**Product: swing-arm sprue picker for injection moulding machines**

**Who and why**
- Moulding shops with horizontal machines of 150 to 250 tonnes. A person or a free fall removes the sprue today, which slows the cycle and mixes sprues with good parts.
- The robot stands on the fixed platen, reaches into the open mould, takes the sprue and drops it beside the machine.

**Performance**
- Payload 2 kg; sprues 5 to 10 mm thick.
- 850 mm down stroke, up to 300 mm kick along the mould opening, 90 degrees of swing.
- Swing to either side, settable down to 60 degrees. The sprue gets a quarter turn before release.
- Pick point settable from 200 to 400 mm in front of the platen's mould face.
- Jaws reach 600 mm below the platen's top and rise at least 140 mm above it.
- Dry cycle within 7 s, of which at most 3 s in the mould.

**Limits**
- Highest point 1,350 mm above the platen's top.
- Mass 70 kg.

**Fits onto**
- M10 holes in two rows 142 mm apart, at 16, 66 and 96 mm behind the mould-side edge.
- Compressed air at 0.49 MPa, 0.8 at most; 230 V single phase.
- The machine's contacts for stop, gate, mould open and ejector.

**Safety and use**
- The mould may close only with the arm clear. Stop or an open gate halts all motion.
- A raised arm must not fall when air or mains fails.
- The setter turns the robot aside by hand for a mould change, without unbolting it.
- The platen jolts every cycle.

**Volume and maker**
- 400 a year.
- A machine builder with a general machine and sheet metal shop. Tooling must suit 400 sets a year, and fitters assemble with hand tools.

The designer's answer:

**What the arm has to carry**

I estimate the moving masses first: carriage 5.7 kg, first arm stage 5.4, second stage with wrist and gripper 4, payload 2, so 17.1 kg rides on the kick axis. Three cases govern. At full kick the arm hangs 575 mm in front of the pedestal's axis. With about 10 kg of frame at 0.45 m, that tips the pedestal with (17.1 × 0.575 + 10 × 0.45) × 9.81 = 141 N m. Swung to 90 degrees and fully out, the arm's own moment is (5.4 × 0.20 + 4 × 0.80 + 2 × 1.24) × 9.81 = 66 N m. During the kick the hanging arm lags behind the carriage.

**Air or motors**

Every move runs between two ends that stay the same for a mould. Motors would add positions that nobody needs, plus drives and encoders. Air cylinders with adjustable stops do the job from the shop's supply, and 230 V only feeds a 25 W supply for valves and logic.

**Getting 850 mm under a 1,350 mm ceiling**

A single-stage arm needs a rail of the stroke plus the length over its two guide blocks, 850 + 151 = 1,001 mm. Wrist and gripper add 237 mm below it. With the jaws 140 mm up, the top comes to 1,378 mm before any hose, so it loses.

Two stages of 425 mm fit. A second cylinder for the outer stage would add mass and tubes at the moving end. Instead a flat belt runs over an idler at each end of the first beam, clamped to the carriage in front and to the second beam behind, so the second beam moves twice as far. Each stage runs on a size 15 profile rail, 690 mm long.

The price is doubled load. The lift cylinder must hold (5.4 + 2 × 6) × 9.81 = 171 N. A 32 mm bore with a 12 mm rod pulls 691 mm² × 0.49 = 338 N. The surplus accelerates the payload at about 11 m/s².

**Swing that keeps its home position**

A 63 × 125 cylinder turns a crank on a 38 mm shaft end. In a straight slot, moving the crank pin to change the angle would also shift the hanging position. The slot is therefore an arc of 313 mm radius about the cylinder's lower pivot. The pin's place sets 51 to 90 degrees, and the other half of the slot swings to the other side. The pin's bolt clamps its collar against the crank's face.

The cylinder pushes 1,527 N. At the 90 degree setting its lever is 44 mm hanging and 76 mm swung out, so it gives 67 and 116 N m. I rate it at 110 N m after friction, against 66 N m. A 50 mm cylinder would give 73 N m, only a tenth in hand before friction.

The shaft sees about 127 N m at its front bearing, and 119 N m where it leaves the rear hub, or 22 MPa in its 38 mm end of C45. The two 6008 bearings sit 103 mm apart. The cylinder pushes on the crank pin 149 mm behind the front one, so the rear one takes up to (127 + 1,527 × 0.149) / 0.103 = 3.4 kN, against a static rating of about 11 kN. There the cylinder bends the shaft with 1,527 × 0.046 = 70 N m, less than the arm does in front.

**Kick and pick point**

Four 20 mm ball bushes run on two hardened rods 160 mm apart. A 25 mm cylinder pulls the carriage forward with 202 N and pushes it back with 241 N. On the way back the arm's lag makes 241 / 17.1 × 6.76 = 95 N m, which over bushes 72 mm apart is about 660 N each, or 700 N with the weight, against 882 N. At 0.8 MPa this would exceed the rating, so the regulator stays at 0.49.

The cylinder sits in a crossbar that clamps anywhere along 308 mm of rod, and that sets the pick point. A rear stop clamps on the right rod. Shock absorbers with solid stops end both strokes. At 0.6 m/s they take 3 J of motion and up to 6 J of cylinder work, against 40 J.

**Pedestal and mould change**

Foot and column are grey iron sand castings. At 400 a year a pattern is justified and a die is not. Both part on the middle plane, with 1.2 degrees of draft and 2 mm of stock on machined faces. A cored room leaves walls of 8 and 9 mm. The foot has six slots for the platen's holes.

A turned ring with a greased spigot joins the two. A lever with an M16 screw clamps the spigot, a spring plunger finds the working position, and a dowel in a groove ends the 90 degree turn.

**Frame and arm pieces**

The side members and both beams are 6063-T6 extrusions, because they are long pieces of constant section. Crank and rear hub are ductile iron castings, since both carry slit clamps and keys. The carriage is cast in A356. The arm's end plates, idler forks and belt clamps are milled from 6061-T6. Boxes and hood are laser cut and bent sheet.

**Holding a sprue**

A 25 mm piston drives a flat wedge between two rollers. A 22 degree slope runs the jaws in and a 10 degree slope grips. I estimate 140 N a jaw, so friction of 0.3 holds 2 × 140 × 0.3 = 84 N. The lift asks 2 × (9.81 + 11.4) = 42 N. A 20 mm piston would hold 54 N, only a quarter more than that. Wedge and rollers meet at 890 MPa and need hardening to 50 HRC, which the model doesn't state yet. The pads have crossed grooves that bite as well. A rack piston of 16 mm bore turns the gripper with 98 N × 10 mm = 1 N m.

A switch with a taught window reads the piston. At rest it is on only when something stops the jaws short.

**When air, mains or the gate goes**

Grip, wrist, lift, kick and swing have closed-centre valves, which shut their cylinders in place when the coils drop. The stop contacts hold a relay, and this relay and the machine's gate contact feed all coils, whatever the controller does. A spring-driven pin catches the raised arm, and air must draw it back. The controller draws it only while a pressure switch is made, which is set to 0.35 MPa, above the 0.25 MPa that the lift needs. The swing cylinder has an end lock for the home position. The permit to close the mould runs through a relay worked by the arm-up or the swing-out switch.

**Hoses**

A conduit with 890 mm free loops from the valve roof to the carriage with bends of 105 mm radius. A cable chain of 58 mm radius carries the gripper's and wrist's lines over the arm. The roof carries the conduit, so the valve hood comes off with every tube in place.

**Assembly and service**

Ring and column go into the foot, then the keeper, shaft, swing cylinder, crank, rear hub and rods. The arm and the carriage are built on the bench and threaded onto the rods as one unit, followed by crossbar, front plate and side members. Gripper, valves and electrics come last. Four screws draw up the top idler by as much as 4 mm to tension the belt. Screws get threadlocker against the platen's jolts, except the clamps that the setter moves.

**Check against the brief**

The model doesn't have the check valves asked for below, and can't be released before it does.

- Stroke: met, 2 × 425 = 850 mm.
- Jaws: met, 687 mm below the platen's top and 163 mm above it, against 600 and 140.
- Height: met, 1,211 mm at the chain, and about 5 mm more as the arm swings, against 1,350.
- Mass: about 61 kg by estimate, to be weighed.
- Pick point: met, 146 to 454 mm from the platen's face, where 200 to 400 is asked.
- Kick: met, 297 + 3 = 300 mm with the pick point at 400 mm, if the setter clamps the rear stop 3 mm behind its drawn place, where the rod has 21 mm free. At 200 mm about 100 mm remains, because the carriage meets this stop.
- Swing range and side: met, 51 to 90 degrees either way, where 60 to 90 is asked. Holding 2 kg fully out at 90 degrees takes 66 of the 110 N m that remain after friction.
- Payload and sprue sizes: to be tested, though friction alone holds 84 N, twice the load.
- Platen holes: met, the slots are 11 mm wide for M10, in rows 142 mm apart, at 16, 66 and 96 mm behind the edge.
- Hand swivel: met, with the lever slackened and the plunger lifted the column turns 90 degrees on the bolted foot.
- Volume and maker: the tooling's cost over 400 sets isn't worked out yet, and a trial build has to show that hand tools are enough.
- Quarter turn: to be tested, since with the arm swung out to 90 degrees 1 N m turns 2 kg only if its centre lies within 50 mm of the wrist's axis. The controller therefore turns it before the swing, with the arm plumb, which takes 0.3 s more. A centre that was off along the kick then no longer loads the wrist, but one off to the side must still lie within 50 mm; whether the wrist holds both is part of the test. A sprue that lies farther out needs a larger rack piston.
- Supply: met with the regulator set to 0.49 MPa; 0.8 MPa may reach the regulator but not the cylinders. 230 V feeds the 25 W supply, from which the coils take at most 6 × 1 + 1.5 = 7.5 W.
- Platen jolts: to be tested.
- Cycle: at the planned speeds about 5.8 s of motion, with 2.3 s in the mould; to be tested.
- Stop, gate, mould-open and ejector contacts, mould permit and arm lock: provided in the circuit, to be tested on a machine.
- Raised arm when air fails: missed when it is swung out, since a failed tube lets it swing down. At home the pin and the end lock hold it.

I see three weak spots, and all of them stay open. The pin holds only a raised arm; a lowered one, and the swing away from home, rely on shut valves and sound tubes. Lift and swing need pilot-operated check valves in both cylinder ports, with a hand release for the trapped air, and exhaust-centre valves to let them shut. Their places on both cylinders, and the branches and runs of their pilot tubes past the moving parts, have to be worked out. The release can drop the arm, which must be propped first. The kick cylinder stands up to 337 mm out of the frame's front; the buyer has yet to say whether his machines leave that space free. Its far tube clears the front plate by only about 4 mm, and needs a clip on the barrel to keep it there.

design.py (build123d, millimetres) builds the pieces and their assembly, and ends with product, the parts list, where each made piece names the folder of its shop programs. Its other words: bodies: what moves as one, the first standing still; joins: how the copies of a body hold; joints: a tree, each at 0 in the pose drawn; stops: copies that meet at the end of a range; loops: pins that close a linkage; couples: gears, screws, belts and cables; followers: pushed along until they touch; springs: their two ends; cables: drawn only; order: each copy with the way it comes from, and how far; show: about six seconds of the product at work; stands: false if it is held, hung or bolted down; mounted: what a wall, door or bench holds; slings: cloth or cord fast to two bodies; edge: stands at a table's edge; yearly: how many are made in a year; spec: the ratings, loads, sizes and flows of such a product; drives: what moves each axis; tools: tool points with their payload. Part 1 of 5:

FILE: design.py
"""Air-driven swing-arm sprue picker with a two-stage arm: 850 mm down, 300 mm kick, 90 degrees of swing, 2 kg."""

import functools
import math

from build123d import *

# x runs across the frame, y along it toward the pedestal, z up from the platen; the swivel axis is the origin.

# Shop standards
DRAFT = 1.2
SLOPE = math.tan(math.radians(DRAFT))
STOCK = 2  # on the machined faces of castings
LEAD = 0.5  # lead-in of seats and spigots
PITCH = {3: 0.5, 4: 0.7, 5: 0.8, 6: 1, 8: 1.25, 10: 1.5, 12: 1.75, 16: 2}
CLEAR = {3: 3.4, 4: 4.5, 5: 5.5, 6: 6.6, 8: 9, 10: 11}
HEAD = {3: 5.5, 4: 7, 5: 8.5, 6: 10, 8: 13, 10: 16, 12: 18}  # ISO 4762
KEY = {3: 2.5, 4: 3, 5: 4, 6: 5, 8: 6, 10: 8, 12: 10}
SINK = {4: (8, 4.4), 5: (10, 5.4), 6: (11, 6.4), 8: (14, 8.4)}  # counterbores: across, deep
G18, G18_PITCH = 9.73, 0.907  # G1/8 ports
PIN_D, PIN_L = 4, 12  # dowels that locate the plates of the arm, pressed half in

# Foot and swivel
FOOT_W, FOOT_FRONT, FOOT_REAR, FOOT_T = 176, -121, 67, 15
FOOT_SLOT_X, FOOT_SLOT_Y, FOOT_SLOT = 71, (-105, -55, -25), (16, 11)  # for M10 platen bolts
POST_W, POST_D, POST_R = 100, 120, 6  # neck of the foot, and the column
ROOM_W, ROOM_D = 84, 102  # their cored room
FLANGE_D, FLANGE_T = 170, 15
FOOT_H, RING_D, RING_T = 120, 172, 13
COLUMN_Z = FOOT_H + RING_T
SPIGOT_D, SPIGOT_L, PILOT_D, PILOT_H = 64, 58, 60, 4
END_PLAY = 0.2
KEEPER_D, KEEPER_T, KEEPER_SCREW_R = 74, 5, 20
RING_SCREW_R, RING_SCREW_ANGLES = 70, (20, 160, 200, 340)
PLUNGER_R, PLUNGER_PIN, PLUNGER_LIFT, PLUNGER_PLAY = 69, 6, 6, 0.3
PLUNGER_BOSS_D, PLUNGER_TOP, FRONT_GUSSET_H, CAST_EDGE = 18, 21, 29, 3
DOWEL_R, DOWEL_D, DOWEL_OUT, DOWEL_PLAY, SWIVEL = 46, 8, 7, 0.2, 90  # stop dowel and its groove
LEVER_Z = 85
GUSSET_Y = (-42, 0, 42)

# Column and swing
SWING_Z = 565
AXIS_H = SWING_Z - COLUMN_Z
BARREL_D, BARREL_L, BARREL_EDGE = 108, 124, 9
SPARE_HOLES = ((45, 531), (50, 505))  # y and z on the column's right side
BARREL_ROOM = 76  # cored between the bearing seats
WINDOW_Y, WINDOW_Z = (-46, 34), (40, 344)
BEARING = (40, 68, 15)  # 6008
BEARING_SEAT = BEARING[1] + 0.02  # a sliding fit, with removable retaining compound: the shaft goes in with both bearings on it, up to the front cover
COVER_D, COVER_T, COVER_LIP, COVER_SCREW_R = 94, 6, 3, 40.5
BEARING_Y, BEARING_PLAY = BARREL_L / 2 - COVER_LIP - BEARING[2], 0.1
SHAFT_END_D, CENTRE_HOLE, SHAFT_KEY = 38, 5, (10, 8, 22)  # key DIN 6885 A
CRANK_Y, CRANK_HUB_D, CRANK_HUB_L, CRANK_T = 132, 66, 26, 14
CRANK_CLAMP_W, CRANK_CLAMP_H, CRANK_SCREW_Z, SLIT = 42, 42, 30, 2
PIVOT_Z, PIVOT_FACE, PIVOT_BOSS_D, PIVOT_PAD_Y = 170, 84.5, 36, 42  # lower pivot of the swing cylinder
PIVOT_D, PIVOT_L, PIVOT_SEAT, PIVOT_BUSH = 16, 40, 15, (18, 20)  # its shoulder is let into the boss and takes the bending, 78 MPa at 0.8 MPa of air
SLOT_R, SLOT_W, SLOT_ANGLE, SLOT_RIB = 313, 13, 19.6, 20
SERRATION_STEP, SERRATION_D, SERRATION_DEEP = 0.8, 2, 6
PIN_ANGLE_90, PIN_ANGLE_65 = 6.4, 13.5  # the pin's places in the slot at which a full stroke swings 90 and 65 degrees
SWING_Y, SWING_BORE, SWING_STROKE = 97, 63, 125
BALL_W, COLLAR_D = 16, 30

# Frame
FRAME_FRONT, HUB_Y, HUB_T = -722, -140, 40
FRAME_IN, SIDE_W, SIDE_H, SIDE_BEVEL, SIDE_WALL, SIDE_BACK = 106, 24, 46, 11, 3, 6
SIDE_SCREW_Z, SIDE_SCREW_Y = 16, (-709, -134)
SIDE_DOWEL_Y, SIDE_DOWEL_Z, SIDE_DOWEL = -108, 14, (6, 16)  # they carry the side members' moment into the hub
SIDE_SLOT = (6.02, 8)  # one dowel of each pair stands in a slot that points at the other, so their distance may stray
HUB_BOSS_D, HUB_BOSS_Y, HUB_SCREW_Y, HUB_SCREW_Z, HUB_SET_Y = 62, (-4, 56), (14, 42), -39, 32
ROD_X, ROD_D, ROD_Y = 80, 20, (-709, -132)
FRONT_T, FRONT_LIP, NOTCH_W, FRONT_BOSS, BRIDGE_RELIEF = 18, 6, 80, (32, 6), (48, 4)
BAR_Y, BAR_T, BAR_W, BAR_H, BAR_SCREW_X = -390, 15, 208, 38, 97
BAR_HOLE_AT = 10
KICK_STROKE, KICK_SHOCK_X, KICK_SHOCK_STROKE = 300, 17, 25
BAR_TRAVEL, KICK_BACK = BAR_Y - FRAME_FRONT - FRONT_T - FRONT_BOSS[1], KICK_STROKE - KICK_SHOCK_STROKE
STOP_Y, STOP_T, STOP_SCREW_Z = -183, 16, -17

# Carriage: sizes from its front face and the plane of the rods
CARRIAGE_Y, CARRIAGE_L, CARRIAGE_Z = -321, 114, (-72, 68)
WING_X, WING_H = (60, 100), 23
BUSH = (20, 32, 42)  # LM20UU
KEEPER_AT = 14.1
ARM_X, RECESS_W, RECESS_D, SEAT_Y, BLOCK_Z = -20, 36, 17, 25, 45
LIFT_AT, LIFT_FLOOR, LIFT_PORT_Z, LIFT_STROKE = (39, 32), -40, -29, 425
LIFT_WELL, LIFT_WEB = 41, 12  # the cylinder's nose is held by a nut from below
TUBE_HOLE = (10.5, 19)
LUG_Y, LUG_Z = (77, 99), 41
PAD_Z, PAD_SCREWS = 47, ((-82, 85), (-82, 103))
BELT_PAD_Y, CARRIAGE_CLAMP_Z = 64, -34
ROD_BLOCK, ROD_BLOCK_SCREWS = (28, 18, 54), (16, 40)
TOP_SHOCK_AT, TOP_SHOCK_STROKE, HOLDER_T = (-58, 29), 30, 8
HOLDER_SCREWS, HOLDER_Z = ((-52, 44), (-52, 56)), CARRIAGE_Z[1] - 1.5  # the holder rests on a milled seat
SHOCK_D, SHOCK_NUT, SHOCK_SLEEVE = 20, (24, 6), 20  # M20 x 1.5
WING_ROOT = (-66, -40, 48)  # the block that joins the left wing to the body: from x, to x, to y
UP_SHOCK_AT, UP_SHOCK_D, UP_SHOCK_L, UP_SHOCK_STROKE, UP_SHOCK_CAP = (-53, 33), 14, 90, 20, 10  # M14 x 1.5, under the carriage; it ends the up stroke
CLIP_T, CLIP_W, CLIP_REACH = 1.2, 10, {12: 14, 15: 16.5}  # nylon P-clips for two and four tubes: from the loop to the screw
WING_CLIP, FRONT_CLIP, WALL_CLIP, BAR_CLIP_X, BAR_CLIP_DROP = (-66, 96), (-57.5, 7.5), (15.5, 18), -72, 6  # their screws
KICK_TUBE_X, KICK_TUBE_Z = -4, 535  # the tube to the kick cylinder's far end passes beside the near elbow and above the front plate's bridge

# Arm
RAIL_L, RAIL_W, RAIL_H, RAIL_PITCH, RAIL_HOLES, RAIL_SINK = 690, 15, 15, 60, 12, 5.3
GUIDE_H, BLOCK_W, BLOCK_L, BLOCK_HOLES = 28, 34, 61, 26  # size 15 rail and block
BEAM_Y = CARRIAGE_Y + SEAT_Y + GUIDE_H
BEAM_W, BEAM_D, BEAM_WEB, BEAM_LEG, BEAM_Z = 66, 36, 8, 13, (435, 1143)
BEAM_PORTS = [(x, y) for x in (-26.5, 26.5) for y in (7, 29)]
BEAM_PINS, RAIL_RIB = ((-16, 4), (16, 4)), (3, 1.5)  # each rail is pushed against a rib as it is screwed down
INNER_BLOCK_Z = (480, 600)
ARM_Y = BEAM_Y + BEAM_WEB + GUIDE_H
ARM_W, ARM_Z = 36, 400  # second beam
ARM_PORTS = [(x, y) for x in (-12, 12) for y in (12, 30)]
ARM_PINS = ((-11, 4), (11, 4))
TOP_T, ROD_PLATE_T = 15, 12
IDLER_AT, IDLER_D, IDLER_RIM, IDLER_W, IDLER_DROP = (39, -236), 38, 44, 20, 37
IDLER_SPACER, IDLER_PLAY = 3.5, 0.4  # a spacer each side of the two bearings, and their end play in the fork
FORK, FORK_GAP, FORK_TOP, FORK_SCREWS = (34, 52, 48), 2 * (7 + IDLER_SPACER) + IDLER_PLAY, 12, (16, 14)
TAKE_UP, FORK_PIN_Y, FORK_PIN_L = 4, 19, 20  # the top fork's travel on its two dowels
BELT_W, BELT_T = 16, 2
CLAMP, CLAMP_HOLES, BELT_ARM_Z, BELT_ARM_SCREWS = (34, 60, 6), (26, 20), 1015, (-18, 18)
STROKE_STOP_Z, STROKE_STOP_H, STROKE_PAD_Z, STROKE_STOP_SCREWS, STROKE_STOP_UP = 1083, 35, (13.5, 21.5), (7.5, 27.5), 25
LOCK_Y, LOCK_Z, LOCK_FACE, LOCK_STROKE, LOCK_HOLES, SENSOR_Z = -220, 672, -63, 10, 11, 704
CATCH_Z, CATCH_T, CATCH_SCREWS, SENSOR_GAP = 679, 12, (6, 16), 1.2
CHAIN_X, CHAIN_Y, CHAIN_Z, CHAIN_R, CHAIN_H, CHAIN_W = -75, -200, 1141, 58, 25, 32
CHAIN_FIXED_Z, CHAIN_FIXED_SCREWS, CHAIN_ARM_SCREWS = 640, (648, 664), (1062, 1078)
CONDUIT_START, CONDUIT_END, CONDUIT_D = (-123, 5, 623), (-178, -195, 792), 30
SHELF_HOLE, COLLAR_HALF, COLLAR_T, COLLAR_SCREWS = 36, 21, 3, 34  # the ribs pass the shelf, and a collar in two halves holds them
CONDUIT_R = 105  # its least bend while it moves
CONDUIT_BENDS = [(*corner, CONDUIT_R) for corner in ((*CONDUIT_START[:2], 760), (-200, 150, 800), (-260, 175, 1015), (-125, -90, 970), (*CONDUIT_END[:2], 920))]  # 890 free, for full kick and swing to either side

# Wrist and gripper
WRIST_Y, WRIST_PLATE_T, WRIST_SCREWS, WRIST_PINS = -242, 10, ((-24, 6), (24, 6)), ((-17, 9), (17, 9))
WRIST_L, WRIST_H, RACK_AT, AIR_BORE = 72, 38, (-14, -19), 16
MODULE, PINION_TEETH, PINION_W, BACKLASH, WRIST_TURN = 1, 20, 10, 0.08, 90
RACK_TRAVEL = math.radians(WRIST_TURN) * MODULE * PINION_TEETH / 2
CAP_D, CAP_T, CAP_SCREW_R, CAP_FLAT, CAP_PORT_Z, CUP_D, CUP_L, CUP_FLOOR = 32, 11, 12.5, 15, 6, 19, 25, 1.5
RACK_L, RACK_GAPS, RACK_FLAT = 59.2, 10, 17.5
RING_GROOVE, GUIDE_GROOVE, PISTON_PLAY = (1.3, 2), (1.5, 3.5), 0.3  # deep and wide; an O-ring of 1.5 cord is squeezed by 13 per cent, and the guide ring keeps the metal off the bore
WRIST_Z = ARM_Z - WRIST_PLATE_T
GRIP_Z, GRIP, GRIP_SOCKET, GRIP_BORE, GRIP_BORE_L, GRIP_PORT_Z, GRIP_SET_Z = 350, (40, 30, 105), 22, 25, 49, -49, (-6, -15)
GRIP_CAP_T, GRIP_CAP_SCREW_X, CHEEK_T, CHEEK_HOLES = 5, 16.25, 2.5, ((15, -100), (15, -114))
CHEEK_SCREWS = [(x, z) for x in (-16.25, 16.25) for z in (-82, -92)]
GRIP_SENSOR_SCREWS, GRIP_SENSOR_T, GRIP_SENSOR_TOP, MAGNET = (-62, -72), 8, -56, (12, 3, 1)  # the magnet: across, high, let in
JAW_AT, JAW_W, JAW_L, ROLLER_AT, ROLLER_D, ROLLER_BORE, JAW_SPRING_Z = (8, -138), 19.6, 49, (-0.5, 13), 8, 3.1, -12
WEDGE_ROD, WEDGE_GRIP, WEDGE_RUN, WEDGE_KNEE, WEDGE_TIP, WEDGE_PIN = 14, 10, 22, 1, 0.8, 3  # a steep slope runs the jaws in, and a slow one grips
PISTON_HEAD, PISTON_RING_Z, PISTON_GUIDE_Z, GRIP_TRAVEL, JAW_SWING = 11, -3, -7.5, (-6.5, 10.4), (-11, 8.15)
PISTON_TOP = GRIP_BORE_L - GRIP[2] + GRIP_TRAVEL[0]

# Boxes
BOX_AT, BOX = (11, 370), (100, 260, 51)
SWITCH_AT, LAMP_AT, GRILLE_AT, RESET_AT = (-26, 92), (32, 45), (-12, 46), (29, 94)  # from the middle of the box
BOX_SCREWS = ((43, 258), (43, 485), (-20, 485))  # y and z on the column
TRAY_SCREWS = ((43, 345), (43, 485), (-20, 485))
FILTER_AT, FILTER_SCREWS = (-108, 20, 240), ((43, 285), (43, 310))  # the bowl hangs clear of the flange
LID_SCREWS_TOP, LID_SCREW_LOW, CLINCH_HOLE = ((-30, 12), (34, 12)), (0, 41), 5.4
FUSE_AT = (-15, 36)  # in the box's floor
BOARD, BOARD_V, BOARD_HOLES, STANDOFF_H = (88, 120, 1.6), 18, (78, 110), 8
SUPPLY_AT, SUPPLY_HOLES, SOCKET_U, SOCKET_X, WIRE_HOLE = (-8, -72), 55, (-30, 0, 30), 21, (0, 464)
PLUGS = {"valves": (-17.3, 50), "switches": (18.2, 50), "supply": (39, -44), "machine": (11, -53), "pendant": (-22, -53), "lid": (38, 8), "air": (-39, 20)}  # on the board
TRAY_W, TRAY_Z, HOOD_X, HOOD_Z, HOOD_RIDGE, HOOD_SLOPE, HOOD_SCREW_Z = 110, (330, 535), -149.5, (372, 623), -96, 42, (410, 560)
ROOF_SCREW_X, ROOF_SCREW_Z, ROOF_LIP = (-136, -110), 611, 19
MANIFOLD_Z, MANIFOLD_SCREWS, VALVE_PITCH = 400, ((-24, -60), (24, 60)), 16

X, Y, Z = Vector(1, 0, 0), Vector(0, 1, 0), Vector(0, 0, 1)
CUT, KEEP = Mode.SUBTRACT, Mode.INTERSECT
SIDES = (-1, 1)
TIGHT = 0.02  # press fits


# ---------------------------------------------------------------- features

def polar(r, degrees):
    return r * math.cos(math.radians(degrees)), r * math.sin(math.radians(degrees))


def grid(across, along):
    return [(a * across / 2, b * along / 2) for a in SIDES for b in SIDES]


def mirrored(half):
    """An outline from its right half, which runs from the bottom to the top."""
    return [*half, *[(-p[0], *p[1:]) for p in reversed(half) if p[0]]]


def oblong(u0, u1, v0, v1, r=0):
    return [(u0, v0, r), (u1, v0, r), (u1, v1, r), (u0, v1, r)]


def crowned(w, d, r=0):
    """A rectangle whose sides along u fall away from the parting at u = 0."""
    return mirrored([(0, -d / 2), (w / 2, w / 2 * SLOPE - d / 2, r), (w / 2, d / 2 - w / 2 * SLOPE, r), (0, d / 2)])


def outline(corners):
    """A sketch through corners (u, v) or (u, v, radius)."""
    points, ends, edges = [Vector(*c[:2]) for c in corners], [], []
    for k, corner in enumerate(corners):
        p, r = points[k], corner[2] if len(corner) > 2 else 0
        a, b = (points[k - 1] - p).normalized(), (points[(k + 1) % len(points)] - p).normalized()
        half = math.acos(max(-1, min(1, a.dot(b)))) / 2
        ends.append((p + a * (r / math.tan(half)), p + (a + b).normalized() * (r / math.sin(half) - r), p + b * (r / math.tan(half))) if r else (p, None, p))
    for (start, middle, end), following in zip(ends, ends[1:] + ends[:1]):
        if middle is not None:
            edges.append(Edge.make_three_point_arc(start, middle, end))
        if (following[0] - end).length > 1e-6:
            edges.append(Edge.make_line(end, following[0]))
    return Face(Wire(edges))


def prism(sketch, axis, start, end, mode=Mode.ADD):
    """Extrudes a sketch or an outline along an axis; it is drawn in (y, z), (x, z) or (x, y)."""
    face = outline(sketch) if isinstance(sketch, list) else sketch
    plane, way = {"X": (Plane.YZ, X), "Y": (Plane.XZ, Y), "Z": (Plane.XY, Z)}[axis]
    extrude(Pos(way * start) * (plane * face), amount=end - start, dir=way, mode=mode)


def block(x, y, z, mode=Mode.ADD):
    prism(oblong(*x, *y), "Z", *z, mode)


def drafted(corners, low, high):
    """A cast body that tapers up and down from its parting at z = 0."""
    face = outline(corners)
    for way, height in ((Z, high), (-Z, -low)):
        if height > 0:
            extrude(face if face.normal_at().dot(way) > 0 else -face, amount=height, taper=DRAFT)


def lathe(profile):
    """A solid of revolution about z from (diameter, z) corners."""
    return Solid.revolve(Plane.XZ * outline([(d / 2, z, *r) for d, z, *r in profile]), 360, Axis.Z)


def on(at, way=Z, x=None):
    """The place whose z points along way."""
    way = Vector(way)
    return Location(Plane(Vector(*at), x_dir=x or (Y if abs(way.X) > 0.9 else X), z_dir=way))


def turned(profile, at=(0, 0, 0), way=Z, mode=Mode.ADD):
    add(on(at, way) * lathe(profile), mode=mode)


def post(at, way, d, length, mode=Mode.ADD):
    turned([(0, 0), (d, 0), (d, length), (0, length)], at, way, mode)


def hexagon(at, way, across, length, mode=Mode.ADD):
    extrude(on(at, way) * outline([polar(across / math.sqrt(3), 60 * k) for k in range(6)]), amount=length, dir=way, mode=mode)


def holes(points, way, *steps, lead=0, point=False):
    """Stepped holes of (diameter, depth); lead: a chamfer or countersink at the mouth; point: the drill's 140 degree cone at the end."""
    profile, depth = [(0, 0), *([(steps[0][0] + 2 * lead, 0)] if lead else [])], lead
    for d, bottom in steps:
        profile, depth = [*profile, (d, depth), (d, bottom)], bottom
    cutter = lathe([*profile, (0, depth + point * steps[-1][0] / 2 * math.tan(math.radians(20)))])
    add([on(p, way) * cutter for p in points], mode=CUT)


def tap_drill(d, pitch=None):
    return round(math.ceil((d - (pitch or PITCH[d])) * 10 - 1e-6) / 10, 1)


def tapped(points, way, d, depth):
    """Blind threads, drilled two and a half pitches deeper."""
    holes(points, way, (d, depth), (tap_drill(d), depth + 2.5 * PITCH[d]), point=True)


def sunk(points, way, d, depth):
    """Counterbored holes for socket cap screws."""
    holes(points, way, SINK[d], (CLEAR[d], depth))


def pin_seats(points, way, length=PIN_L):
    """Blind holes into which dowels are pressed by half their length."""
    holes(points, way, (PIN_D - TIGHT, length / 2 + 1), point=True)


def countersunk(points, way, d, depth):
    holes(points, way, (CLEAR[d], depth), lead=(2.24 * d + 0.2 - CLEAR[d]) / 2)


def arc_slot(centre, radius, first, last, width):
    with BuildSketch() as slot:
        SlotArc(Edge.make_three_point_arc(*[Vector(*centre) + Vector(*polar(radius, a)) for a in (first, (first + last) / 2, last)]), width)
    return slot.sketch.face()


def k_factor(t, r):
    return 0.38 if r <= t else 0.43 if r <= 3 * t else 0.5


def allowance(t, r, angle=90):
    return math.radians(abs(angle)) * (r + k_factor(t, r) * t)


def setback(t, r, angle=90):
    """From the outer corner of a bend to its line on the flat."""
    return (r + t) * math.tan(math.radians(abs(angle) / 2)) - allowance(t, r, angle) / 2


def blank(corners, rounds=(), windows=()):
    """A flat pattern with round holes (u, v, diameter) and windows."""
    with BuildSketch() as flat:
        add(outline(corners))
        for u, v, d in rounds:
            with Locations((u, v)):
                Circle(d / 2, mode=CUT)
        for window in windows:
            add(outline(window), mode=CUT)
    return flat.sketch.face()


def folded(flat, t, bends):
    """Sheet metal from its flat. A bend is (from, to, angle, radius), its flange lies to the left of its line, and what holds the origin stays flat."""
    zones = []
    for start, end, angle, r in bends:
        p, q = Vector(*start), Vector(*end)
        half = Z.cross((q - p).normalized()) * (allowance(t, r, angle) / 2)
        zones.append((p, q, half, angle, r))
    leaves = (flat.cut(*[outline([(c.X, c.Y) for c in (p - h, q - h, q + h, p + h)]) for p, q, h, _, _ in zones]) if zones else flat).faces()
    leaf_at = lambda spot: min(range(len(leaves)), key=lambda k: leaves[k].distance_to(spot))
    places, solids = {leaf_at(Vector()): Location()}, []
    while zones:
        p, q, half, angle, r = zone = next(z for z in zones if leaf_at((z[0] + z[1]) / 2 - z[2] * 1.05) in places)
        zones = [z for z in zones if z is not zone]
        parent = places[leaf_at((p + q) / 2 - half * 1.05)]
        axis = Axis(p - half + Z * (t + r if angle > 0 else -r), q - p if angle > 0 else p - q)
        solids.append(parent * Solid.revolve(Face(Wire.make_polygon([p - half, q - half, q - half + Z * t, p - half + Z * t])), abs(angle), axis))
        places[leaf_at((p + q) / 2 + half * 1.05)] = parent * Pos(axis.position) * Location((0, 0, 0), tuple(axis.direction), abs(angle)) * Pos(-axis.position - half * 2)
    with BuildPart() as sheet:
        add([place * Solid.extrude(leaves[k], Z * t) for k, place in places.items()] + solids)
    return sheet.part


def edges_at(part, test):
    return [e for e in part.edges() if all(test(e @ t) for t in (0, 0.5, 1))]


def inside_edges(builder, test=lambda p: True):
    """The hollow corners of a casting."""
    normals = {}
    for face in builder.faces():
        for edge in face.edges():
            normals.setdefault(edge, []).append(face.normal_at(edge @ 0.5))
    return [e for e, (a, b, *_) in ((e, 2 * n) for e, n in normals.items()) if test(e @ 0.5) and a.get_angle(b) > 20 and builder.part.is_inside(e @ 0.5 + (a - b) * 0.2)]


def rim_edges(builder, test):
    """The level edges of a cast plate, without its parting line at x = 0."""
    return [e for e in edges_at(builder, test) if abs((e @ 0.5).X) > 0.1]


# ---------------------------------------------------------------- pedestal

@functools.cache
def foot_casting():
    """Parted at x = 0."""
    half, fall = FOOT_W / 2, FOOT_W / 2 * SLOPE
    with BuildPart() as foot:
        prism(mirrored([(0, FOOT_FRONT), (half, FOOT_FRONT + fall, 10), (half, 4, 20), (POST_W / 2 + 6, FOOT_REAR - 1.2, 8), (0, FOOT_REAR)]), "Z", -STOCK - fall, FOOT_T)
        post((0, 0, FOOT_H - FLANGE_T), Z, FLANGE_D, FLANGE_T + STOCK + fall)
        plate = mirrored([(0, -STOCK - fall), (half, -STOCK), (half, FOOT_T - fall), (0, FOOT_T)])
        flange = mirrored([(0, FOOT_H - FLANGE_T), (half, FOOT_H - FLANGE_T + fall), (half, FOOT_H + STOCK), (0, FOOT_H + STOCK + fall)])
        prism(Sketch([outline(plate), outline(flange)]), "Y", 2 * FOOT_FRONT, FLANGE_D, KEEP)
        prism(crowned(POST_W, POST_D, POST_R), "Z", FOOT_T / 2, FOOT_H - 5)
        fillet([e for e in edges_at(foot, lambda p: abs(p.X) < POST_W / 2 + 0.1 and abs(p.Y) < POST_D / 2 + 0.1 and 0 < p.Z < FOOT_H) if abs((e @ 0).Z - (e @ 1).Z) < 5], 3)
        split(bisect_by=Plane.YZ)
        fillet(rim_edges(foot, lambda p: FOOT_T / 2 < p.Z < FOOT_T + 0.1 and max(p.X - POST_W / 2, abs(p.Y) - POST_D / 2) > 3.5), CAST_EDGE)
        mirror(about=Plane.YZ)
    return foot.part


def cored_room(low, high, r):
    """The hollow of the foot or the column."""
    with BuildPart() as room:
        block((-ROOM_W / 2, ROOM_W / 2), (-ROOM_D / 2, ROOM_D / 2), (low, high))
        fillet(room.edges(), r)
    return room.part


FOOT_ROOM, COLUMN_ROOM = (-20, FOOT_H - SPIGOT_L - STOCK, 5), (FLANGE_T + 3, AXIS_H - BARREL_D / 2 + 6, 5)


def column_room():
    """A pad behind the pivot's boss stands into it."""
    with BuildPart() as room:
        add(cored_room(*COLUMN_ROOM))
        turned([(0, 0), (24, 0, 3), (28, ROOM_D / 2 - PIVOT_PAD_Y), (0, ROOM_D / 2 - PIVOT_PAD_Y)], (0, PIVOT_PAD_Y, PIVOT_Z - COLUMN_Z), Y, CUT)
    return room.part


def make_foot():
    ceiling, short = FOOT_H - SPIGOT_L, math.degrees(DOWEL_PLAY / 2 / DOWEL_R)  # the dowel meets the groove's ends with the plunger over its holes
    with BuildPart() as foot:
        add(foot_casting())
        block((-FOOT_W, FOOT_W), (2 * FOOT_FRONT, FOOT_W), (0, FOOT_H), KEEP)
        add(cored_room(*FOOT_ROOM), mode=CUT)
        holes([(0, 0, ceiling - 2 * STOCK)], Z, (KEEPER_D + 2, 2 * STOCK))
        holes([(0, 0, FOOT_H)], -Z, (SPIGOT_D, SPIGOT_L), lead=1)
        for x, y in [(s * FOOT_SLOT_X, y) for s in SIDES for y in FOOT_SLOT_Y]:
            prism(oblong(x - FOOT_SLOT[0] / 2, x + FOOT_SLOT[0] / 2, y - FOOT_SLOT[1] / 2, y + FOOT_SLOT[1] / 2, FOOT_SLOT[1] / 2), "Z", 0, FOOT_T, CUT)
        prism(arc_slot((0, 0), DOWEL_R, 180 + short, 180 + SWIVEL - short, DOWEL_D + DOWEL_PLAY), "Z", FOOT_H - DOWEL_OUT - 1, FOOT_H, CUT)
        holes([(*polar(PLUNGER_R, a), FOOT_H) for a in (-90, SWIVEL - 90)], -Z, (PLUNGER_PIN + PLUNGER_PLAY, 8), point=True)
        holes([(0, POST_D / 2 + 1, LEVER_Z)], -Y, (16, POST_D / 2 - SPIGOT_D / 2 + 4))
    return foot.part


RING_SCREWS = [polar(RING_SCREW_R, a) for a in RING_SCREW_ANGLES]
KEEPER_SCREWS = [polar(KEEPER_SCREW_R, 90 + 120 * k) for k in range(3)]


def make_swivel_ring():
    spigot, end, pilot, top = SPIGOT_D - 0.06, -SPIGOT_L - END_PLAY, PILOT_D - 0.05, RING_T + PILOT_H
    with BuildPart() as ring:
        turned([(0, end), (spigot - 2, end), (spigot, end + 1), (spigot, 0), (RING_D - 1, 0), (RING_D, LEAD), (RING_D, RING_T - LEAD), (RING_D - 1, RING_T),
                (pilot, RING_T), (pilot, top - LEAD), (pilot - 1, top), (0, top)])
        countersunk([(*p, 0) for p in RING_SCREWS], Z, 10, RING_T)
        holes([(0, -PLUNGER_R, 0)], Z, (10, RING_T))  # M10 x 1 for the index plunger
        holes([(-DOWEL_R, 0, 0)], Z, (DOWEL_D - TIGHT / 2, RING_T))  # a light press, as grey iron cracks
        tapped([(*p, end) for p in KEEPER_SCREWS], Z, 6, 14)
    return ring.part


def keeper_flat():
    with BuildSketch() as flat:
        Circle(KEEPER_D / 2)
        with Locations(*KEEPER_SCREWS):
            Circle(CLEAR[6] / 2, mode=CUT)
    return flat.sketch.face(), KEEPER_T, []


def make_keeper_plate():
    return folded(*keeper_flat())


def rating_flat():
    return blank(oblong(-38, 38, -26, 26, 3)), 1, []


def make_rating_plate():
    return folded(*rating_flat())


@functools.cache
def column_casting():
    """Parted at x = 0."""
    half, fall = FLANGE_D / 2 + 1, (FLANGE_D / 2 + 1) * SLOPE
    with BuildPart() as column:
        post((0, 0, -STOCK - fall), Z, FLANGE_D, FLANGE_T + STOCK + fall)
        prism(mirrored([(0, -STOCK - fall), (half, -STOCK), (half, FLANGE_T - fall), (0, FLANGE_T)]), "Y", -FLANGE_D, FLANGE_D, KEEP)
        fillet(rim_edges(column, lambda p: p.Z > FLANGE_T / 2), CAST_EDGE)
        prism(crowned(POST_W, POST_D, POST_R), "Z", FLANGE_T / 2, AXIS_H)
        fillet([e for e in edges_at(column, lambda p: abs(p.X) < POST_W / 2 + 0.1 and abs(p.Y) < POST_D / 2 + 0.1 and 0 < p.Z < 2 * FLANGE_T)], 3)
        end = BARREL_L / 2 + STOCK
        barrel = lathe([(0, -end - 2), (BARREL_D, -end - 2, BARREL_EDGE), (BARREL_D, end + 2, BARREL_EDGE), (0, end + 2)])
        add((on((0, 0, AXIS_H), Y) * barrel) & Solid.extrude(outline(crowned(BARREL_D + 2, 2 * end + 2)), Z * SWING_Z))
        boss = on((0, POST_D / 2 - 4, PIVOT_Z - COLUMN_Z), Y) * lathe([(0, 0), (PIVOT_BOSS_D, 0), (PIVOT_BOSS_D, PIVOT_FACE + STOCK - POST_D / 2 + 4), (0, PIVOT_FACE + STOCK - POST_D / 2 + 4.5)])
        add(boss)
        for side, y in [(s, y) for s in SIDES for y in GUSSET_Y]:
            root, toe = side * (POST_W / 2 - 2), side * (POST_W / 2 + 13)
            loft([Plane.YZ.offset(root) * outline(oblong(y - 4, y + 4, 8, FLANGE_T + 20)), Plane.YZ.offset(toe) * outline(oblong(y - 3, y + 3, 9, 12))])
        fillet(inside_edges(column, lambda p: p.Z > AXIS_H / 2), 2)
        root, toe, wide = 2 - POST_D / 2, CAST_EDGE + 1 - FLANGE_D / 2, PLUNGER_BOSS_D / 2 + 1
        for side in SIDES:  # the front gusset, with the plunger's seat on it
            gusset = Plane.YZ * outline([(root, 10), (root, FRONT_GUSSET_H), (PLUNGER_BOSS_D / 2 - PLUNGER_R - 3, PLUNGER_TOP), (-PLUNGER_R - PLUNGER_BOSS_D / 2 + 2, PLUNGER_TOP), (toe, FLANGE_T - 1), (toe, 10)])
            add(Solid.extrude_taper(gusset if gusset.normal_at().X * side > 0 else -gusset, X * side * wide, 2 * DRAFT))
    return column.part


COVER_SCREWS = [polar(COVER_SCREW_R, 45 + 90 * k) for k in range(4)]


def make_column():
    with BuildPart() as column:
        add(column_casting())
        block((-FLANGE_D, FLANGE_D), (-FLANGE_D, FLANGE_D), (-FLANGE_T, 0), CUT)
        for side in SIDES:
            post((0, side * BARREL_L / 2, AXIS_H), Y * side, BARREL_D + 4, 10, CUT)
            holes([(0, side * BARREL_L / 2, AXIS_H)], Y * -side, (BEARING_SEAT, BARREL_L), lead=LEAD)
            tapped([(x, side * BARREL_L / 2, AXIS_H + z) for x, z in COVER_SCREWS], Y * -side, 5, 12)
        turned([(0, 4 - BEARING_Y), (BARREL_ROOM, 4 - BEARING_Y, 3), (BARREL_ROOM, BEARING_Y - 4, 3), (0, BEARING_Y - 4)], (0, 0, AXIS_H), Y, CUT)
        add(column_room(), mode=CUT)
        prism(oblong(*WINDOW_Y, *WINDOW_Z, 10), "X", -POST_W / 2 - 1, POST_W / 2 + 1, CUT)
        post((0, PIVOT_FACE, PIVOT_Z - COLUMN_Z), Y, PIVOT_BOSS_D + 2, 10, CUT)
        holes([(0, PIVOT_FACE, PIVOT_Z - COLUMN_Z)], -Y, (PIVOT_D, PIVOT_SEAT), (12, PIVOT_FACE - PIVOT_PAD_Y), lead=LEAD)
        holes([(POST_W / 2, y, z - COLUMN_Z) for y, z in SPARE_HOLES], -X, (4.2, 4), point=True)
        holes([(0, 0, 0)], Z, (PILOT_D, PILOT_H + 1), lead=LEAD)
        holes([(*p, 0) for p in RING_SCREWS], Z, (10, FLANGE_T + 1))
        holes([(0, -PLUNGER_R, 0)], Z, (CLEAR[10], FRONT_GUSSET_H))
        for side, screws in ((1, BOX_SCREWS), (-1, TRAY_SCREWS + FILTER_SCREWS)):
            holes([(side * POST_W / 2, y, z - COLUMN_Z) for y, z in screws], X * -side, (5, (POST_W - ROOM_W) / 2 + 1))
    return column.part


def make_bearing_cover():
    lip, end = BEARING[1] - 0.1, BEARING_PLAY - COVER_LIP
    with BuildPart() as cover:
        turned([(61, end), (lip - 1, end), (lip, end + LEAD), (lip, 0), (COVER_D, 0), (COVER_D, COVER_T - 1), (COVER_D - 2, COVER_T), (63, COVER_T), (61, COVER_T - 1)])
        countersunk([(*p, COVER_T) for p in COVER_SCREWS], -Z, 5, COVER_T)
    return cover.part


KEY_Y = (HUB_Y + sum(HUB_BOSS_Y) / 2, CRANK_Y + CRANK_HUB_L / 2)
KEY_FLOOR, KEY_TOP = SHAFT_END_D / 2 - 5, SHAFT_END_D / 2 + 3.3


def key_outline(y, z=0):
    return oblong(y - SHAFT_KEY[2] / 2, y + SHAFT_KEY[2] / 2, z - SHAFT_KEY[0] / 2, z + SHAFT_KEY[0] / 2, SHAFT_KEY[0] / 2)


def make_swing_shaft():
    """Lies along y. The bearing seats are 40 k6."""
    end, seat, neck, middle = SHAFT_END_D - 0.02, BEARING[0] + 0.01, BEARING[0] - 0.4, 46
    front, hub, rear, out = HUB_Y + HUB_BOSS_Y[0], HUB_Y + HUB_BOSS_Y[1], CRANK_Y + CRANK_HUB_L, BEARING_Y + BEARING[2] + 1
    with BuildPart() as shaft:
        turned([(0, front), (end - 2, front), (end, front + 1), (end, hub), (neck, hub), (neck, -out - 1), (seat, -out), (seat, -BEARING_Y), (middle, -BEARING_Y),
                (middle, BEARING_Y), (seat, BEARING_Y), (seat, out), (neck, out + 1), (neck, CRANK_Y), (end, CRANK_Y), (end, rear - 1), (end - 2, rear), (0, rear)], way=Y)
        for y in KEY_Y:
            prism(key_outline(y), "X", KEY_FLOOR, SHAFT_END_D, CUT)
        for y, way in ((front, Y), (rear, -Y)):  # centre holes
            turned([(0, 0), (2 * CENTRE_HOLE * math.tan(math.radians(30)), 0), (0, CENTRE_HOLE)], (0, y, 0), way, CUT)
    return shaft.part


SLOT_CENTRE = (0, PIVOT_Z - SWING_Z)
SERRATIONS = [tuple(Vector(*SLOT_CENTRE) + Vector(*polar(SLOT_R - SLOT_W / 2 - 0.3, 90 + SERRATION_STEP * k)))[:2] for k in range(-23, 24)]


def slot_band(width):
    return arc_slot(SLOT_CENTRE, SLOT_R, 90 - SLOT_ANGLE, 90 + SLOT_ANGLE, width)


def tapered(sketch, start, end):
    """A cast body that narrows along y."""
    face = (Plane.XZ * sketch).translate(Y * start)
    return Solid.extrude_taper(face if face.normal_at().Y * (end - start) > 0 else -face, Y * (end - start), DRAFT)


@functools.cache
def crank_casting():
    """Parted at its front face: a plate with a window, and a hub with a clamp."""
    with BuildSketch() as plate:
        add(slot_band(2 * SLOT_RIB))
        add(outline(mirrored([(84, -80), (38, -62, 36), (27, 0)])))
        add(outline([(-26, -59, 4), (26, -59, 4), (19, -39, 4), (-19, -39, 4)]), mode=CUT)
    with BuildSketch() as hub:
        Circle(CRANK_HUB_D / 2)
        add(outline(oblong(-CRANK_CLAMP_W / 2, CRANK_CLAMP_W / 2, 0, CRANK_CLAMP_H, 3)))
    with BuildPart() as crank:
        add(tapered(plate.sketch.face(), -STOCK, CRANK_T))
        add(tapered(hub.sketch.face(), -STOCK, CRANK_HUB_L + STOCK))
        fillet(inside_edges(crank), 3)
    return crank.part


def make_crank():
    """The slot is an arc about the cylinder's pivot, so moving the pin leaves the arm hanging plumb."""
    with BuildPart() as crank:
        add(crank_casting())
        block((-SLOT_R, SLOT_R), (0, CRANK_HUB_L), (-SLOT_R, SLOT_R), KEEP)
        holes([(0, 0, 0)], Y, (SHAFT_END_D, CRANK_HUB_L), lead=LEAD)
        block((0, KEY_TOP), (0, CRANK_HUB_L), (-SHAFT_KEY[0] / 2, SHAFT_KEY[0] / 2), CUT)
        prism(slot_band(SLOT_W), "Y", 0, CRANK_T, CUT)
        holes([(x, 0, z) for x, z in SERRATIONS], Y, (SERRATION_D, SERRATION_DEEP))
        holes([(CRANK_CLAMP_W / 2 + 4, CRANK_HUB_L / 2, CRANK_SCREW_Z)], -X, (SINK[8][0], SINK[8][1] + 4), (CLEAR[8], CRANK_CLAMP_W / 2 + 4), (8, CRANK_CLAMP_W + 8))
        block((-SLIT / 2, SLIT / 2), (0, CRANK_HUB_L), (0, CRANK_CLAMP_H + 1), CUT)
    return crank.part


COLLAR_L = CRANK_Y - SWING_Y - BALL_W / 2


def make_pin_collar():
    with BuildPart() as collar:
        turned([(12.2, 0), (COLLAR_D - 1, 0), (COLLAR_D, LEAD), (COLLAR_D, COLLAR_L - 7), (COLLAR_D - 2, COLLAR_L - 6), (16, COLLAR_L - 6), (16, COLLAR_L), (12.2, COLLAR_L)])
    return collar.part


# ---------------------------------------------------------------- frame

HUB_LUG_W, HUB_ROD_BOSS = 40, (38, -6)


@functools.cache
def hub_casting():
    """Parted at z = 0."""
    def boss(x, d, y0, y1):
        fall = (d / 2 + 1) * SLOPE
        roof = outline([(y0, -d / 2 - 1), (y1, -d / 2 - 1), (y1 + fall, 0), (y1, d / 2 + 1), (y0, d / 2 + 1), (y0 - fall, 0)])
        add(Solid.make_cylinder(d / 2, y1 - y0 + 4, Plane((x, y0 - 2, 0), z_dir=Y)) & Solid.extrude(Plane.YZ.offset(x - d) * roof, X * 2 * d))

    with BuildPart() as hub:
        drafted(oblong(-FRAME_IN - STOCK, FRAME_IN + STOCK, 0, HUB_T), 1 - SIDE_H / 2, SIDE_H / 2 - 1)
        boss(0, HUB_BOSS_D, HUB_BOSS_Y[0] - STOCK, HUB_BOSS_Y[1] + STOCK)
        drafted(oblong(-HUB_LUG_W / 2, HUB_LUG_W / 2, 2, HUB_BOSS_Y[1] - 2, 4), HUB_SCREW_Z - 11, 0)
        for side in SIDES:
            boss(side * ROD_X, HUB_ROD_BOSS[0], HUB_ROD_BOSS[1] - STOCK, 5)
        fillet(inside_edges(hub), 2.5)
    return hub.part


def make_rear_hub():
    seat = ROD_Y[1] - HUB_Y
    with BuildPart() as hub:
        add(hub_casting())
        block((-FRAME_IN, FRAME_IN), (HUB_ROD_BOSS[1], HUB_BOSS_Y[1]), (-HUB_BOSS_D, HUB_BOSS_D), KEEP)
        post((0, HUB_BOSS_Y[0], 0), -Y, HUB_BOSS_D + 2, 10, CUT)
        for y, way in zip(HUB_BOSS_Y, (Y, -Y)):
            holes([(0, y, 0)], way, (SHAFT_END_D, HUB_BOSS_Y[1] - HUB_BOSS_Y[0]), lead=LEAD)
        block((0, KEY_TOP), HUB_BOSS_Y, (-SHAFT_KEY[0] / 2, SHAFT_KEY[0] / 2), CUT)
        holes([(s * ROD_X, HUB_ROD_BOSS[1], 0) for s in SIDES], Y, (ROD_D, seat - HUB_ROD_BOSS[1]), lead=LEAD)
        sunk([(s * ROD_X, HUB_T, 0) for s in SIDES], -Y, 8, HUB_T)
        for side in SIDES:
            tapped([(side * FRAME_IN, SIDE_SCREW_Y[1] - HUB_Y, s * SIDE_SCREW_Z) for s in SIDES], X * -side, 5, 12)
            holes([(side * FRAME_IN, SIDE_DOWEL_Y - HUB_Y, s * SIDE_DOWEL_Z) for s in SIDES], X * -side, (SIDE_DOWEL[0] - TIGHT, SIDE_DOWEL[1] - SIDE_BACK + 1.5), point=True)
        holes([(HUB_LUG_W / 2 + 4, y, HUB_SCREW_Z) for y in HUB_SCREW_Y], -X, (SINK[8][0], 8), (CLEAR[8], HUB_LUG_W / 2 + 4), (8, HUB_LUG_W + 5))
        block((-SLIT / 2, SLIT / 2), HUB_BOSS_Y, (-HUB_BOSS_D, 0), CUT)
        holes([(0, HUB_SET_Y, HUB_BOSS_D / 2)], -Z, (16, 1.5), (8, HUB_BOSS_D / 2 - 10))
    return hub.part


def side_section():
    half, w, b = SIDE_H / 2, SIDE_W, SIDE_BEVEL
    skin = [(0, -half, 1), (w - b, -half, 2), (w, b - half, 2), (w, half - b, 2), (w - b, half, 2), (0, half, 1)]
    inner, cut = half - SIDE_WALL, SIDE_WALL * math.tan(math.radians(22.5))
    room = [(SIDE_BACK, -inner, 1), (w - b - cut, -inner, 1), (w - SIDE_WALL, b - half + cut, 1), (w - SIDE_WALL, half - b - cut, 1), (w - b - cut, inner, 1), (SIDE_BACK, inner, 1)]
    return blank(skin, windows=[room])


SIDE_Y = (FRAME_FRONT + FRONT_LIP, HUB_Y + HUB_T)


def make_side_member():
    y_dowel, (w, long) = SIDE_DOWEL_Y - SIDE_Y[0], SIDE_SLOT
    with BuildPart() as side:
        prism(side_section(), "Y", 0, SIDE_Y[1] - SIDE_Y[0])
        holes([(SIDE_W, y - SIDE_Y[0], s * SIDE_SCREW_Z) for y in SIDE_SCREW_Y for s in SIDES], -X, (9, SIDE_W - SIDE_BACK), (CLEAR[5], SIDE_W))
        holes([(0, y_dowel, -SIDE_DOWEL_Z)], X, (SIDE_DOWEL[0], SIDE_BACK))
        prism(oblong(y_dowel - w / 2, y_dowel + w / 2, SIDE_DOWEL_Z - long / 2, SIDE_DOWEL_Z + long / 2, w / 2), "X", 0, SIDE_BACK, CUT)
    return side.part


def make_front_plate():
    half, out, notch = SIDE_H / 2, FRAME_IN + SIDE_W, NOTCH_W / 2
    with BuildPart() as plate:
        prism(mirrored([(0, -53, 80), (46, -35, 12), (56, -26, 12), (out - SIDE_BEVEL, -half, 3), (out, SIDE_BEVEL - half, 3), (out, half - SIDE_BEVEL, 3), (out - SIDE_BEVEL, half, 3),
                        (notch, half, 4), (notch, -28, 16), (0, -40, 60)]), "Y", 0, FRONT_T)
        for side in SIDES:
            block(sorted((side * FRAME_IN, side * 2 * out)), (FRONT_LIP, FRONT_T), (-SIDE_H, SIDE_H), CUT)
            tapped([(side * FRAME_IN, SIDE_SCREW_Y[0] - FRAME_FRONT, s * SIDE_SCREW_Z) for s in SIDES], X * -side, 5, 12)
            post((side * ROD_X, FRONT_T, 0), Y, *FRONT_BOSS)
        block((-BRIDGE_RELIEF[0] / 2, BRIDGE_RELIEF[0] / 2), (0, BRIDGE_RELIEF[1]), (-2 * SIDE_H, 0), CUT)
        holes([(s * ROD_X, FRONT_T + FRONT_BOSS[1], 0) for s in SIDES], -Y, (ROD_D, FRAME_FRONT + FRONT_T + FRONT_BOSS[1] - ROD_Y[0]), lead=LEAD)
        sunk([(s * ROD_X, 0, 0) for s in SIDES], Y, 8, FRONT_T)
    return plate.part


def make_guide_rod():
    """Hardened and chromed shaft, 20 h6, for ball bushes."""
    d, length = ROD_D - 0.01, ROD_Y[1] - ROD_Y[0]
    with BuildPart() as rod:
        turned([(0, 0), (d - 2, 0), (d, 1), (d, length - 1), (d - 2, length), (0, length)])
        tapped([(0, 0, 0)], Z, 8, 20)
        tapped([(0, 0, length)], -Z, 8, 20)
    return rod.part


def make_crossbar():
    with BuildPart() as bar:
        prism(oblong(-BAR_W / 2, BAR_W / 2, -BAR_H / 2, BAR_H / 2, 2), "Y", 0, BAR_T)
        holes([(s * ROD_X, BAR_T, 0) for s in SIDES], -Y, (ROD_D + 0.03, BAR_T), lead=LEAD)
        holes([(ARM_X, 0, 0)], Y, (22.5, BAR_T))  # for M22 x 1.5, the nose of an ISO 6432 cylinder of 25 bore
        holes([(KICK_SHOCK_X, 0, 0)], Y, (SHOCK_D + 0.5, BAR_T))
        holes([(-46, 0, -6)], Y, (8, BAR_T))
        holes([(s * ROD_X - k * BAR_HOLE_AT, 0, k * BAR_HOLE_AT) for s in SIDES for k in SIDES], Y, (3, 4), point=True)
        tapped([(BAR_CLIP_X, BAR_T / 2, -BAR_H / 2)], Z, 4, 7)
        holes([(s * BAR_SCREW_X, BAR_T / 2, BAR_H / 2) for s in SIDES], -Z, (CLEAR[6], BAR_H / 2), (6, BAR_H))
        for side in SIDES:
            block(sorted((side * ROD_X, side * BAR_W)), (0, BAR_T), (-SLIT / 2, SLIT / 2), CUT)
    return bar.part


def make_rear_stop():
    """Its screw faces the middle of the frame, where the setter's key has room."""
    with BuildPart() as stop:
        prism(mirrored([(16, STOP_SCREW_Z - 7), (16, LUG_Z + 11), (12, LUG_Z + 15)]), "Y", 0, STOP_T)
        holes([(0, STOP_T, 0)], -Y, (ROD_D + 0.03, STOP_T), lead=LEAD)
        holes([(-16, STOP_T / 2, STOP_SCREW_Z)], X, (CLEAR[6], 16), (6, 32))
        block((-SLIT / 2, SLIT / 2), (0, STOP_T), (2 * STOP_SCREW_Z, 0), CUT)
    return stop.part


# ---------------------------------------------------------------- carriage

BLOCK_SCREWS = [(ARM_X + x, s * BLOCK_Z + z) for s in SIDES for x, z in grid(BLOCK_HOLES, BLOCK_HOLES)]
SEAT_X = tuple(ARM_X + s * (BLOCK_W / 2 + 2) for s in SIDES)
BUSH_KEEPERS = [(s * (ROD_X + k * KEEPER_AT), k * KEEPER_AT) for s in SIDES for k in SIDES]
CLAMP_SCREWS = [(s * CLAMP_HOLES[0] / 2, k * CLAMP_HOLES[1]) for s in SIDES for k in (-1, 0, 1)]


@functools.cache
def carriage_casting():
    """Parted in the plane of the rods."""
    front, (low, high) = -STOCK - 1.5, CARRIAGE_Z
    with BuildPart() as carriage:
        drafted([(-63, front), (67, front), (67, 58, 4), (16, 58, 3), (16, 50, 3), (0, 50, 3), (0, SEAT_Y + STOCK + 1.5), (-43, SEAT_Y + STOCK + 1.5), (-43, 15, 6), (-63, 15)], low, high)
        drafted([(-63, 10), (WING_ROOT[1], 10), (WING_ROOT[1], WING_ROOT[2], 4), (WING_ROOT[0], WING_ROOT[2], 4), (WING_ROOT[0], 15)], low, WING_H - 1)
        for side in SIDES:
            drafted(oblong(*sorted(side * x for x in WING_X), front, CARRIAGE_L + STOCK + 0.5), -WING_H, WING_H)
        drafted(oblong(ROD_X - 17, ROD_X + 17, LUG_Y[0] - 3, LUG_Y[1] + 3, 3), 0, LUG_Z + 17)
        fillet(edges_at(carriage, lambda p: p.Y > LUG_Y[0] - 5 and p.Z > LUG_Z), 1.5)
        drafted(oblong(-WING_X[1] + 2, -WING_X[0] - 2, PAD_SCREWS[0][1] - 10, PAD_SCREWS[1][1] + 10, 3), 0, PAD_Z + STOCK)
        drafted(oblong(LIFT_AT[0] - 20, WING_X[0] + 3, 52, BELT_PAD_Y + STOCK + 1.5), low + 2, 0)
        fillet(inside_edges(carriage, lambda p: p.Y > LUG_Y[0] - 5), 2)
    return carriage.part

def make_carriage():
    tall = (2 * CARRIAGE_Z[0], 2 * CARRIAGE_Z[1])
    with BuildPart() as carriage:
        add(carriage_casting())
        block((-2 * WING_X[1], 2 * WING_X[1]), (0, CARRIAGE_L), tall, KEEP)
        block((ARM_X - RECESS_W / 2, ARM_X + RECESS_W / 2), (0, RECESS_D), tall, CUT)
        block(SEAT_X, (SEAT_Y, 40), tall, CUT)
        block((16, WING_X[0] - 0.5), (BELT_PAD_Y, 72), (tall[0], 1), CUT)
        block((-WING_X[1], -WING_X[0]), (70, CARRIAGE_L), (PAD_Z, tall[1]), CUT)
        block((-WING_X[1], ARM_X), (0, SEAT_Y + 4), (HOLDER_Z, tall[1]), CUT)
        for side in SIDES:
            holes([(side * ROD_X, 0, 0)], Y, (BUSH[1], CARRIAGE_L), lead=LEAD)
        holes([(ROD_X, CARRIAGE_L, LUG_Z)], -Y, (29, CARRIAGE_L - LUG_Y[1]), (SHOCK_D + 0.5, CARRIAGE_L - LUG_Y[0]))
        holes([(ROD_X, LUG_Y[0] - 5, LUG_Z)], Y, (26, 5))
        holes([(*LIFT_AT, CARRIAGE_Z[1])], -Z, (LIFT_WELL, CARRIAGE_Z[1] - LIFT_FLOOR), (24.5, CARRIAGE_Z[1] - LIFT_FLOOR + LIFT_WEB), lead=1.5)  # for M24 x 1.5, the cylinder's nose
        holes([(*LIFT_AT, CARRIAGE_Z[0])], Z, (LIFT_WELL, LIFT_FLOOR - LIFT_WEB - CARRIAGE_Z[0]))
        holes([(*TUBE_HOLE, CARRIAGE_Z[1])], -Z, (18, CARRIAGE_Z[1] - CARRIAGE_Z[0]))
        holes([(LIFT_AT[0], 0, LIFT_PORT_Z)], Y, (18, 20))
        sunk([(x, RECESS_D, z) for x, z in BLOCK_SCREWS], Y, 4, SEAT_Y - RECESS_D)
        holes([(ARM_X + x, RECESS_D, z) for x, z in grid(*ROD_BLOCK_SCREWS)], Y, (4, SEAT_Y - RECESS_D))
        holes([(x, 0, z) for x, z in HOLDER_SCREWS], Y, (5, 16))
        tapped([(x, 0, z) for x, z in BUSH_KEEPERS], Y, 5, 10)
        tapped([(x, CARRIAGE_L, z) for x, z in BUSH_KEEPERS], -Y, 5, 10)
        tapped([(LIFT_AT[0] + x, BELT_PAD_Y, CARRIAGE_CLAMP_Z + z) for x, z in CLAMP_SCREWS], -Y, 4, 9.5)
        tapped([(*p, PAD_Z) for p in PAD_SCREWS], -Z, 6, 14)
        holes([(*UP_SHOCK_AT, CARRIAGE_Z[0])], Z, (UP_SHOCK_D, 38), (tap_drill(UP_SHOCK_D, 1.5), 48), point=True)
        tapped([(*WING_CLIP, -WING_H), (*FRONT_CLIP, CARRIAGE_Z[0])], Z, 4, 7)
    return carriage.part


def make_bush_spacer():
    length = CARRIAGE_L - 2 * BUSH[2] - 0.1
    with BuildPart() as spacer:
        turned([(26, 0), (30.8, 0), (31.8, LEAD), (31.8, length - LEAD), (30.8, length), (26, length)])
    return spacer.part


def make_rod_block():
    w, t, h = ROD_BLOCK
    with BuildPart() as part:
        prism(oblong(-w / 2, w / 2, -h / 2, h / 2, 2), "Y", -t, 0)
        holes([(0, -t, 0)], Y, (10, t))  # M10 x 1.25, the piston rod's thread
        sunk([(x, -t, z) for x, z in grid(*ROD_BLOCK_SCREWS)], Y, 4, t)
    return part.part


def make_shock_holder():
    """Its origin is on the absorber's axis, at its underside."""
    x, y = HOLDER_SCREWS[0][0] - TOP_SHOCK_AT[0], -TOP_SHOCK_AT[1]
    with BuildPart() as holder:
        prism([(x - 8, y - 6), (x + 8, y - 6), (15, 0, 10), (15, 15, 12), (-15, 15, 14), (-15, -12, 12), (x - 8, y + 4, 7)], "Z", 0, HOLDER_T)
        prism([(x - 8, 0), (x - 8, HOLDER_SCREWS[0][1] - HOLDER_Z - 8, 8), (x + 8, HOLDER_SCREWS[0][1] - HOLDER_Z - 8, 8), (x + 8, 0)], "Y", y - 6, y)
        holes([(0, 0, 0)], Z, (SHOCK_D + 0.5, HOLDER_T))
        holes([(x, y - 6, z - HOLDER_Z) for _, z in HOLDER_SCREWS], Y, (CLEAR[5], 6))
    return holder.part


BRACKET_Z, BRACKET_T, CONNECTOR_T = SWING_Z + PAD_Z, 3, 9
CHAIN_WALL = CHAIN_X - CHAIN_R - CHAIN_H / 2 - BRACKET_T  # outer face of the chain bracket
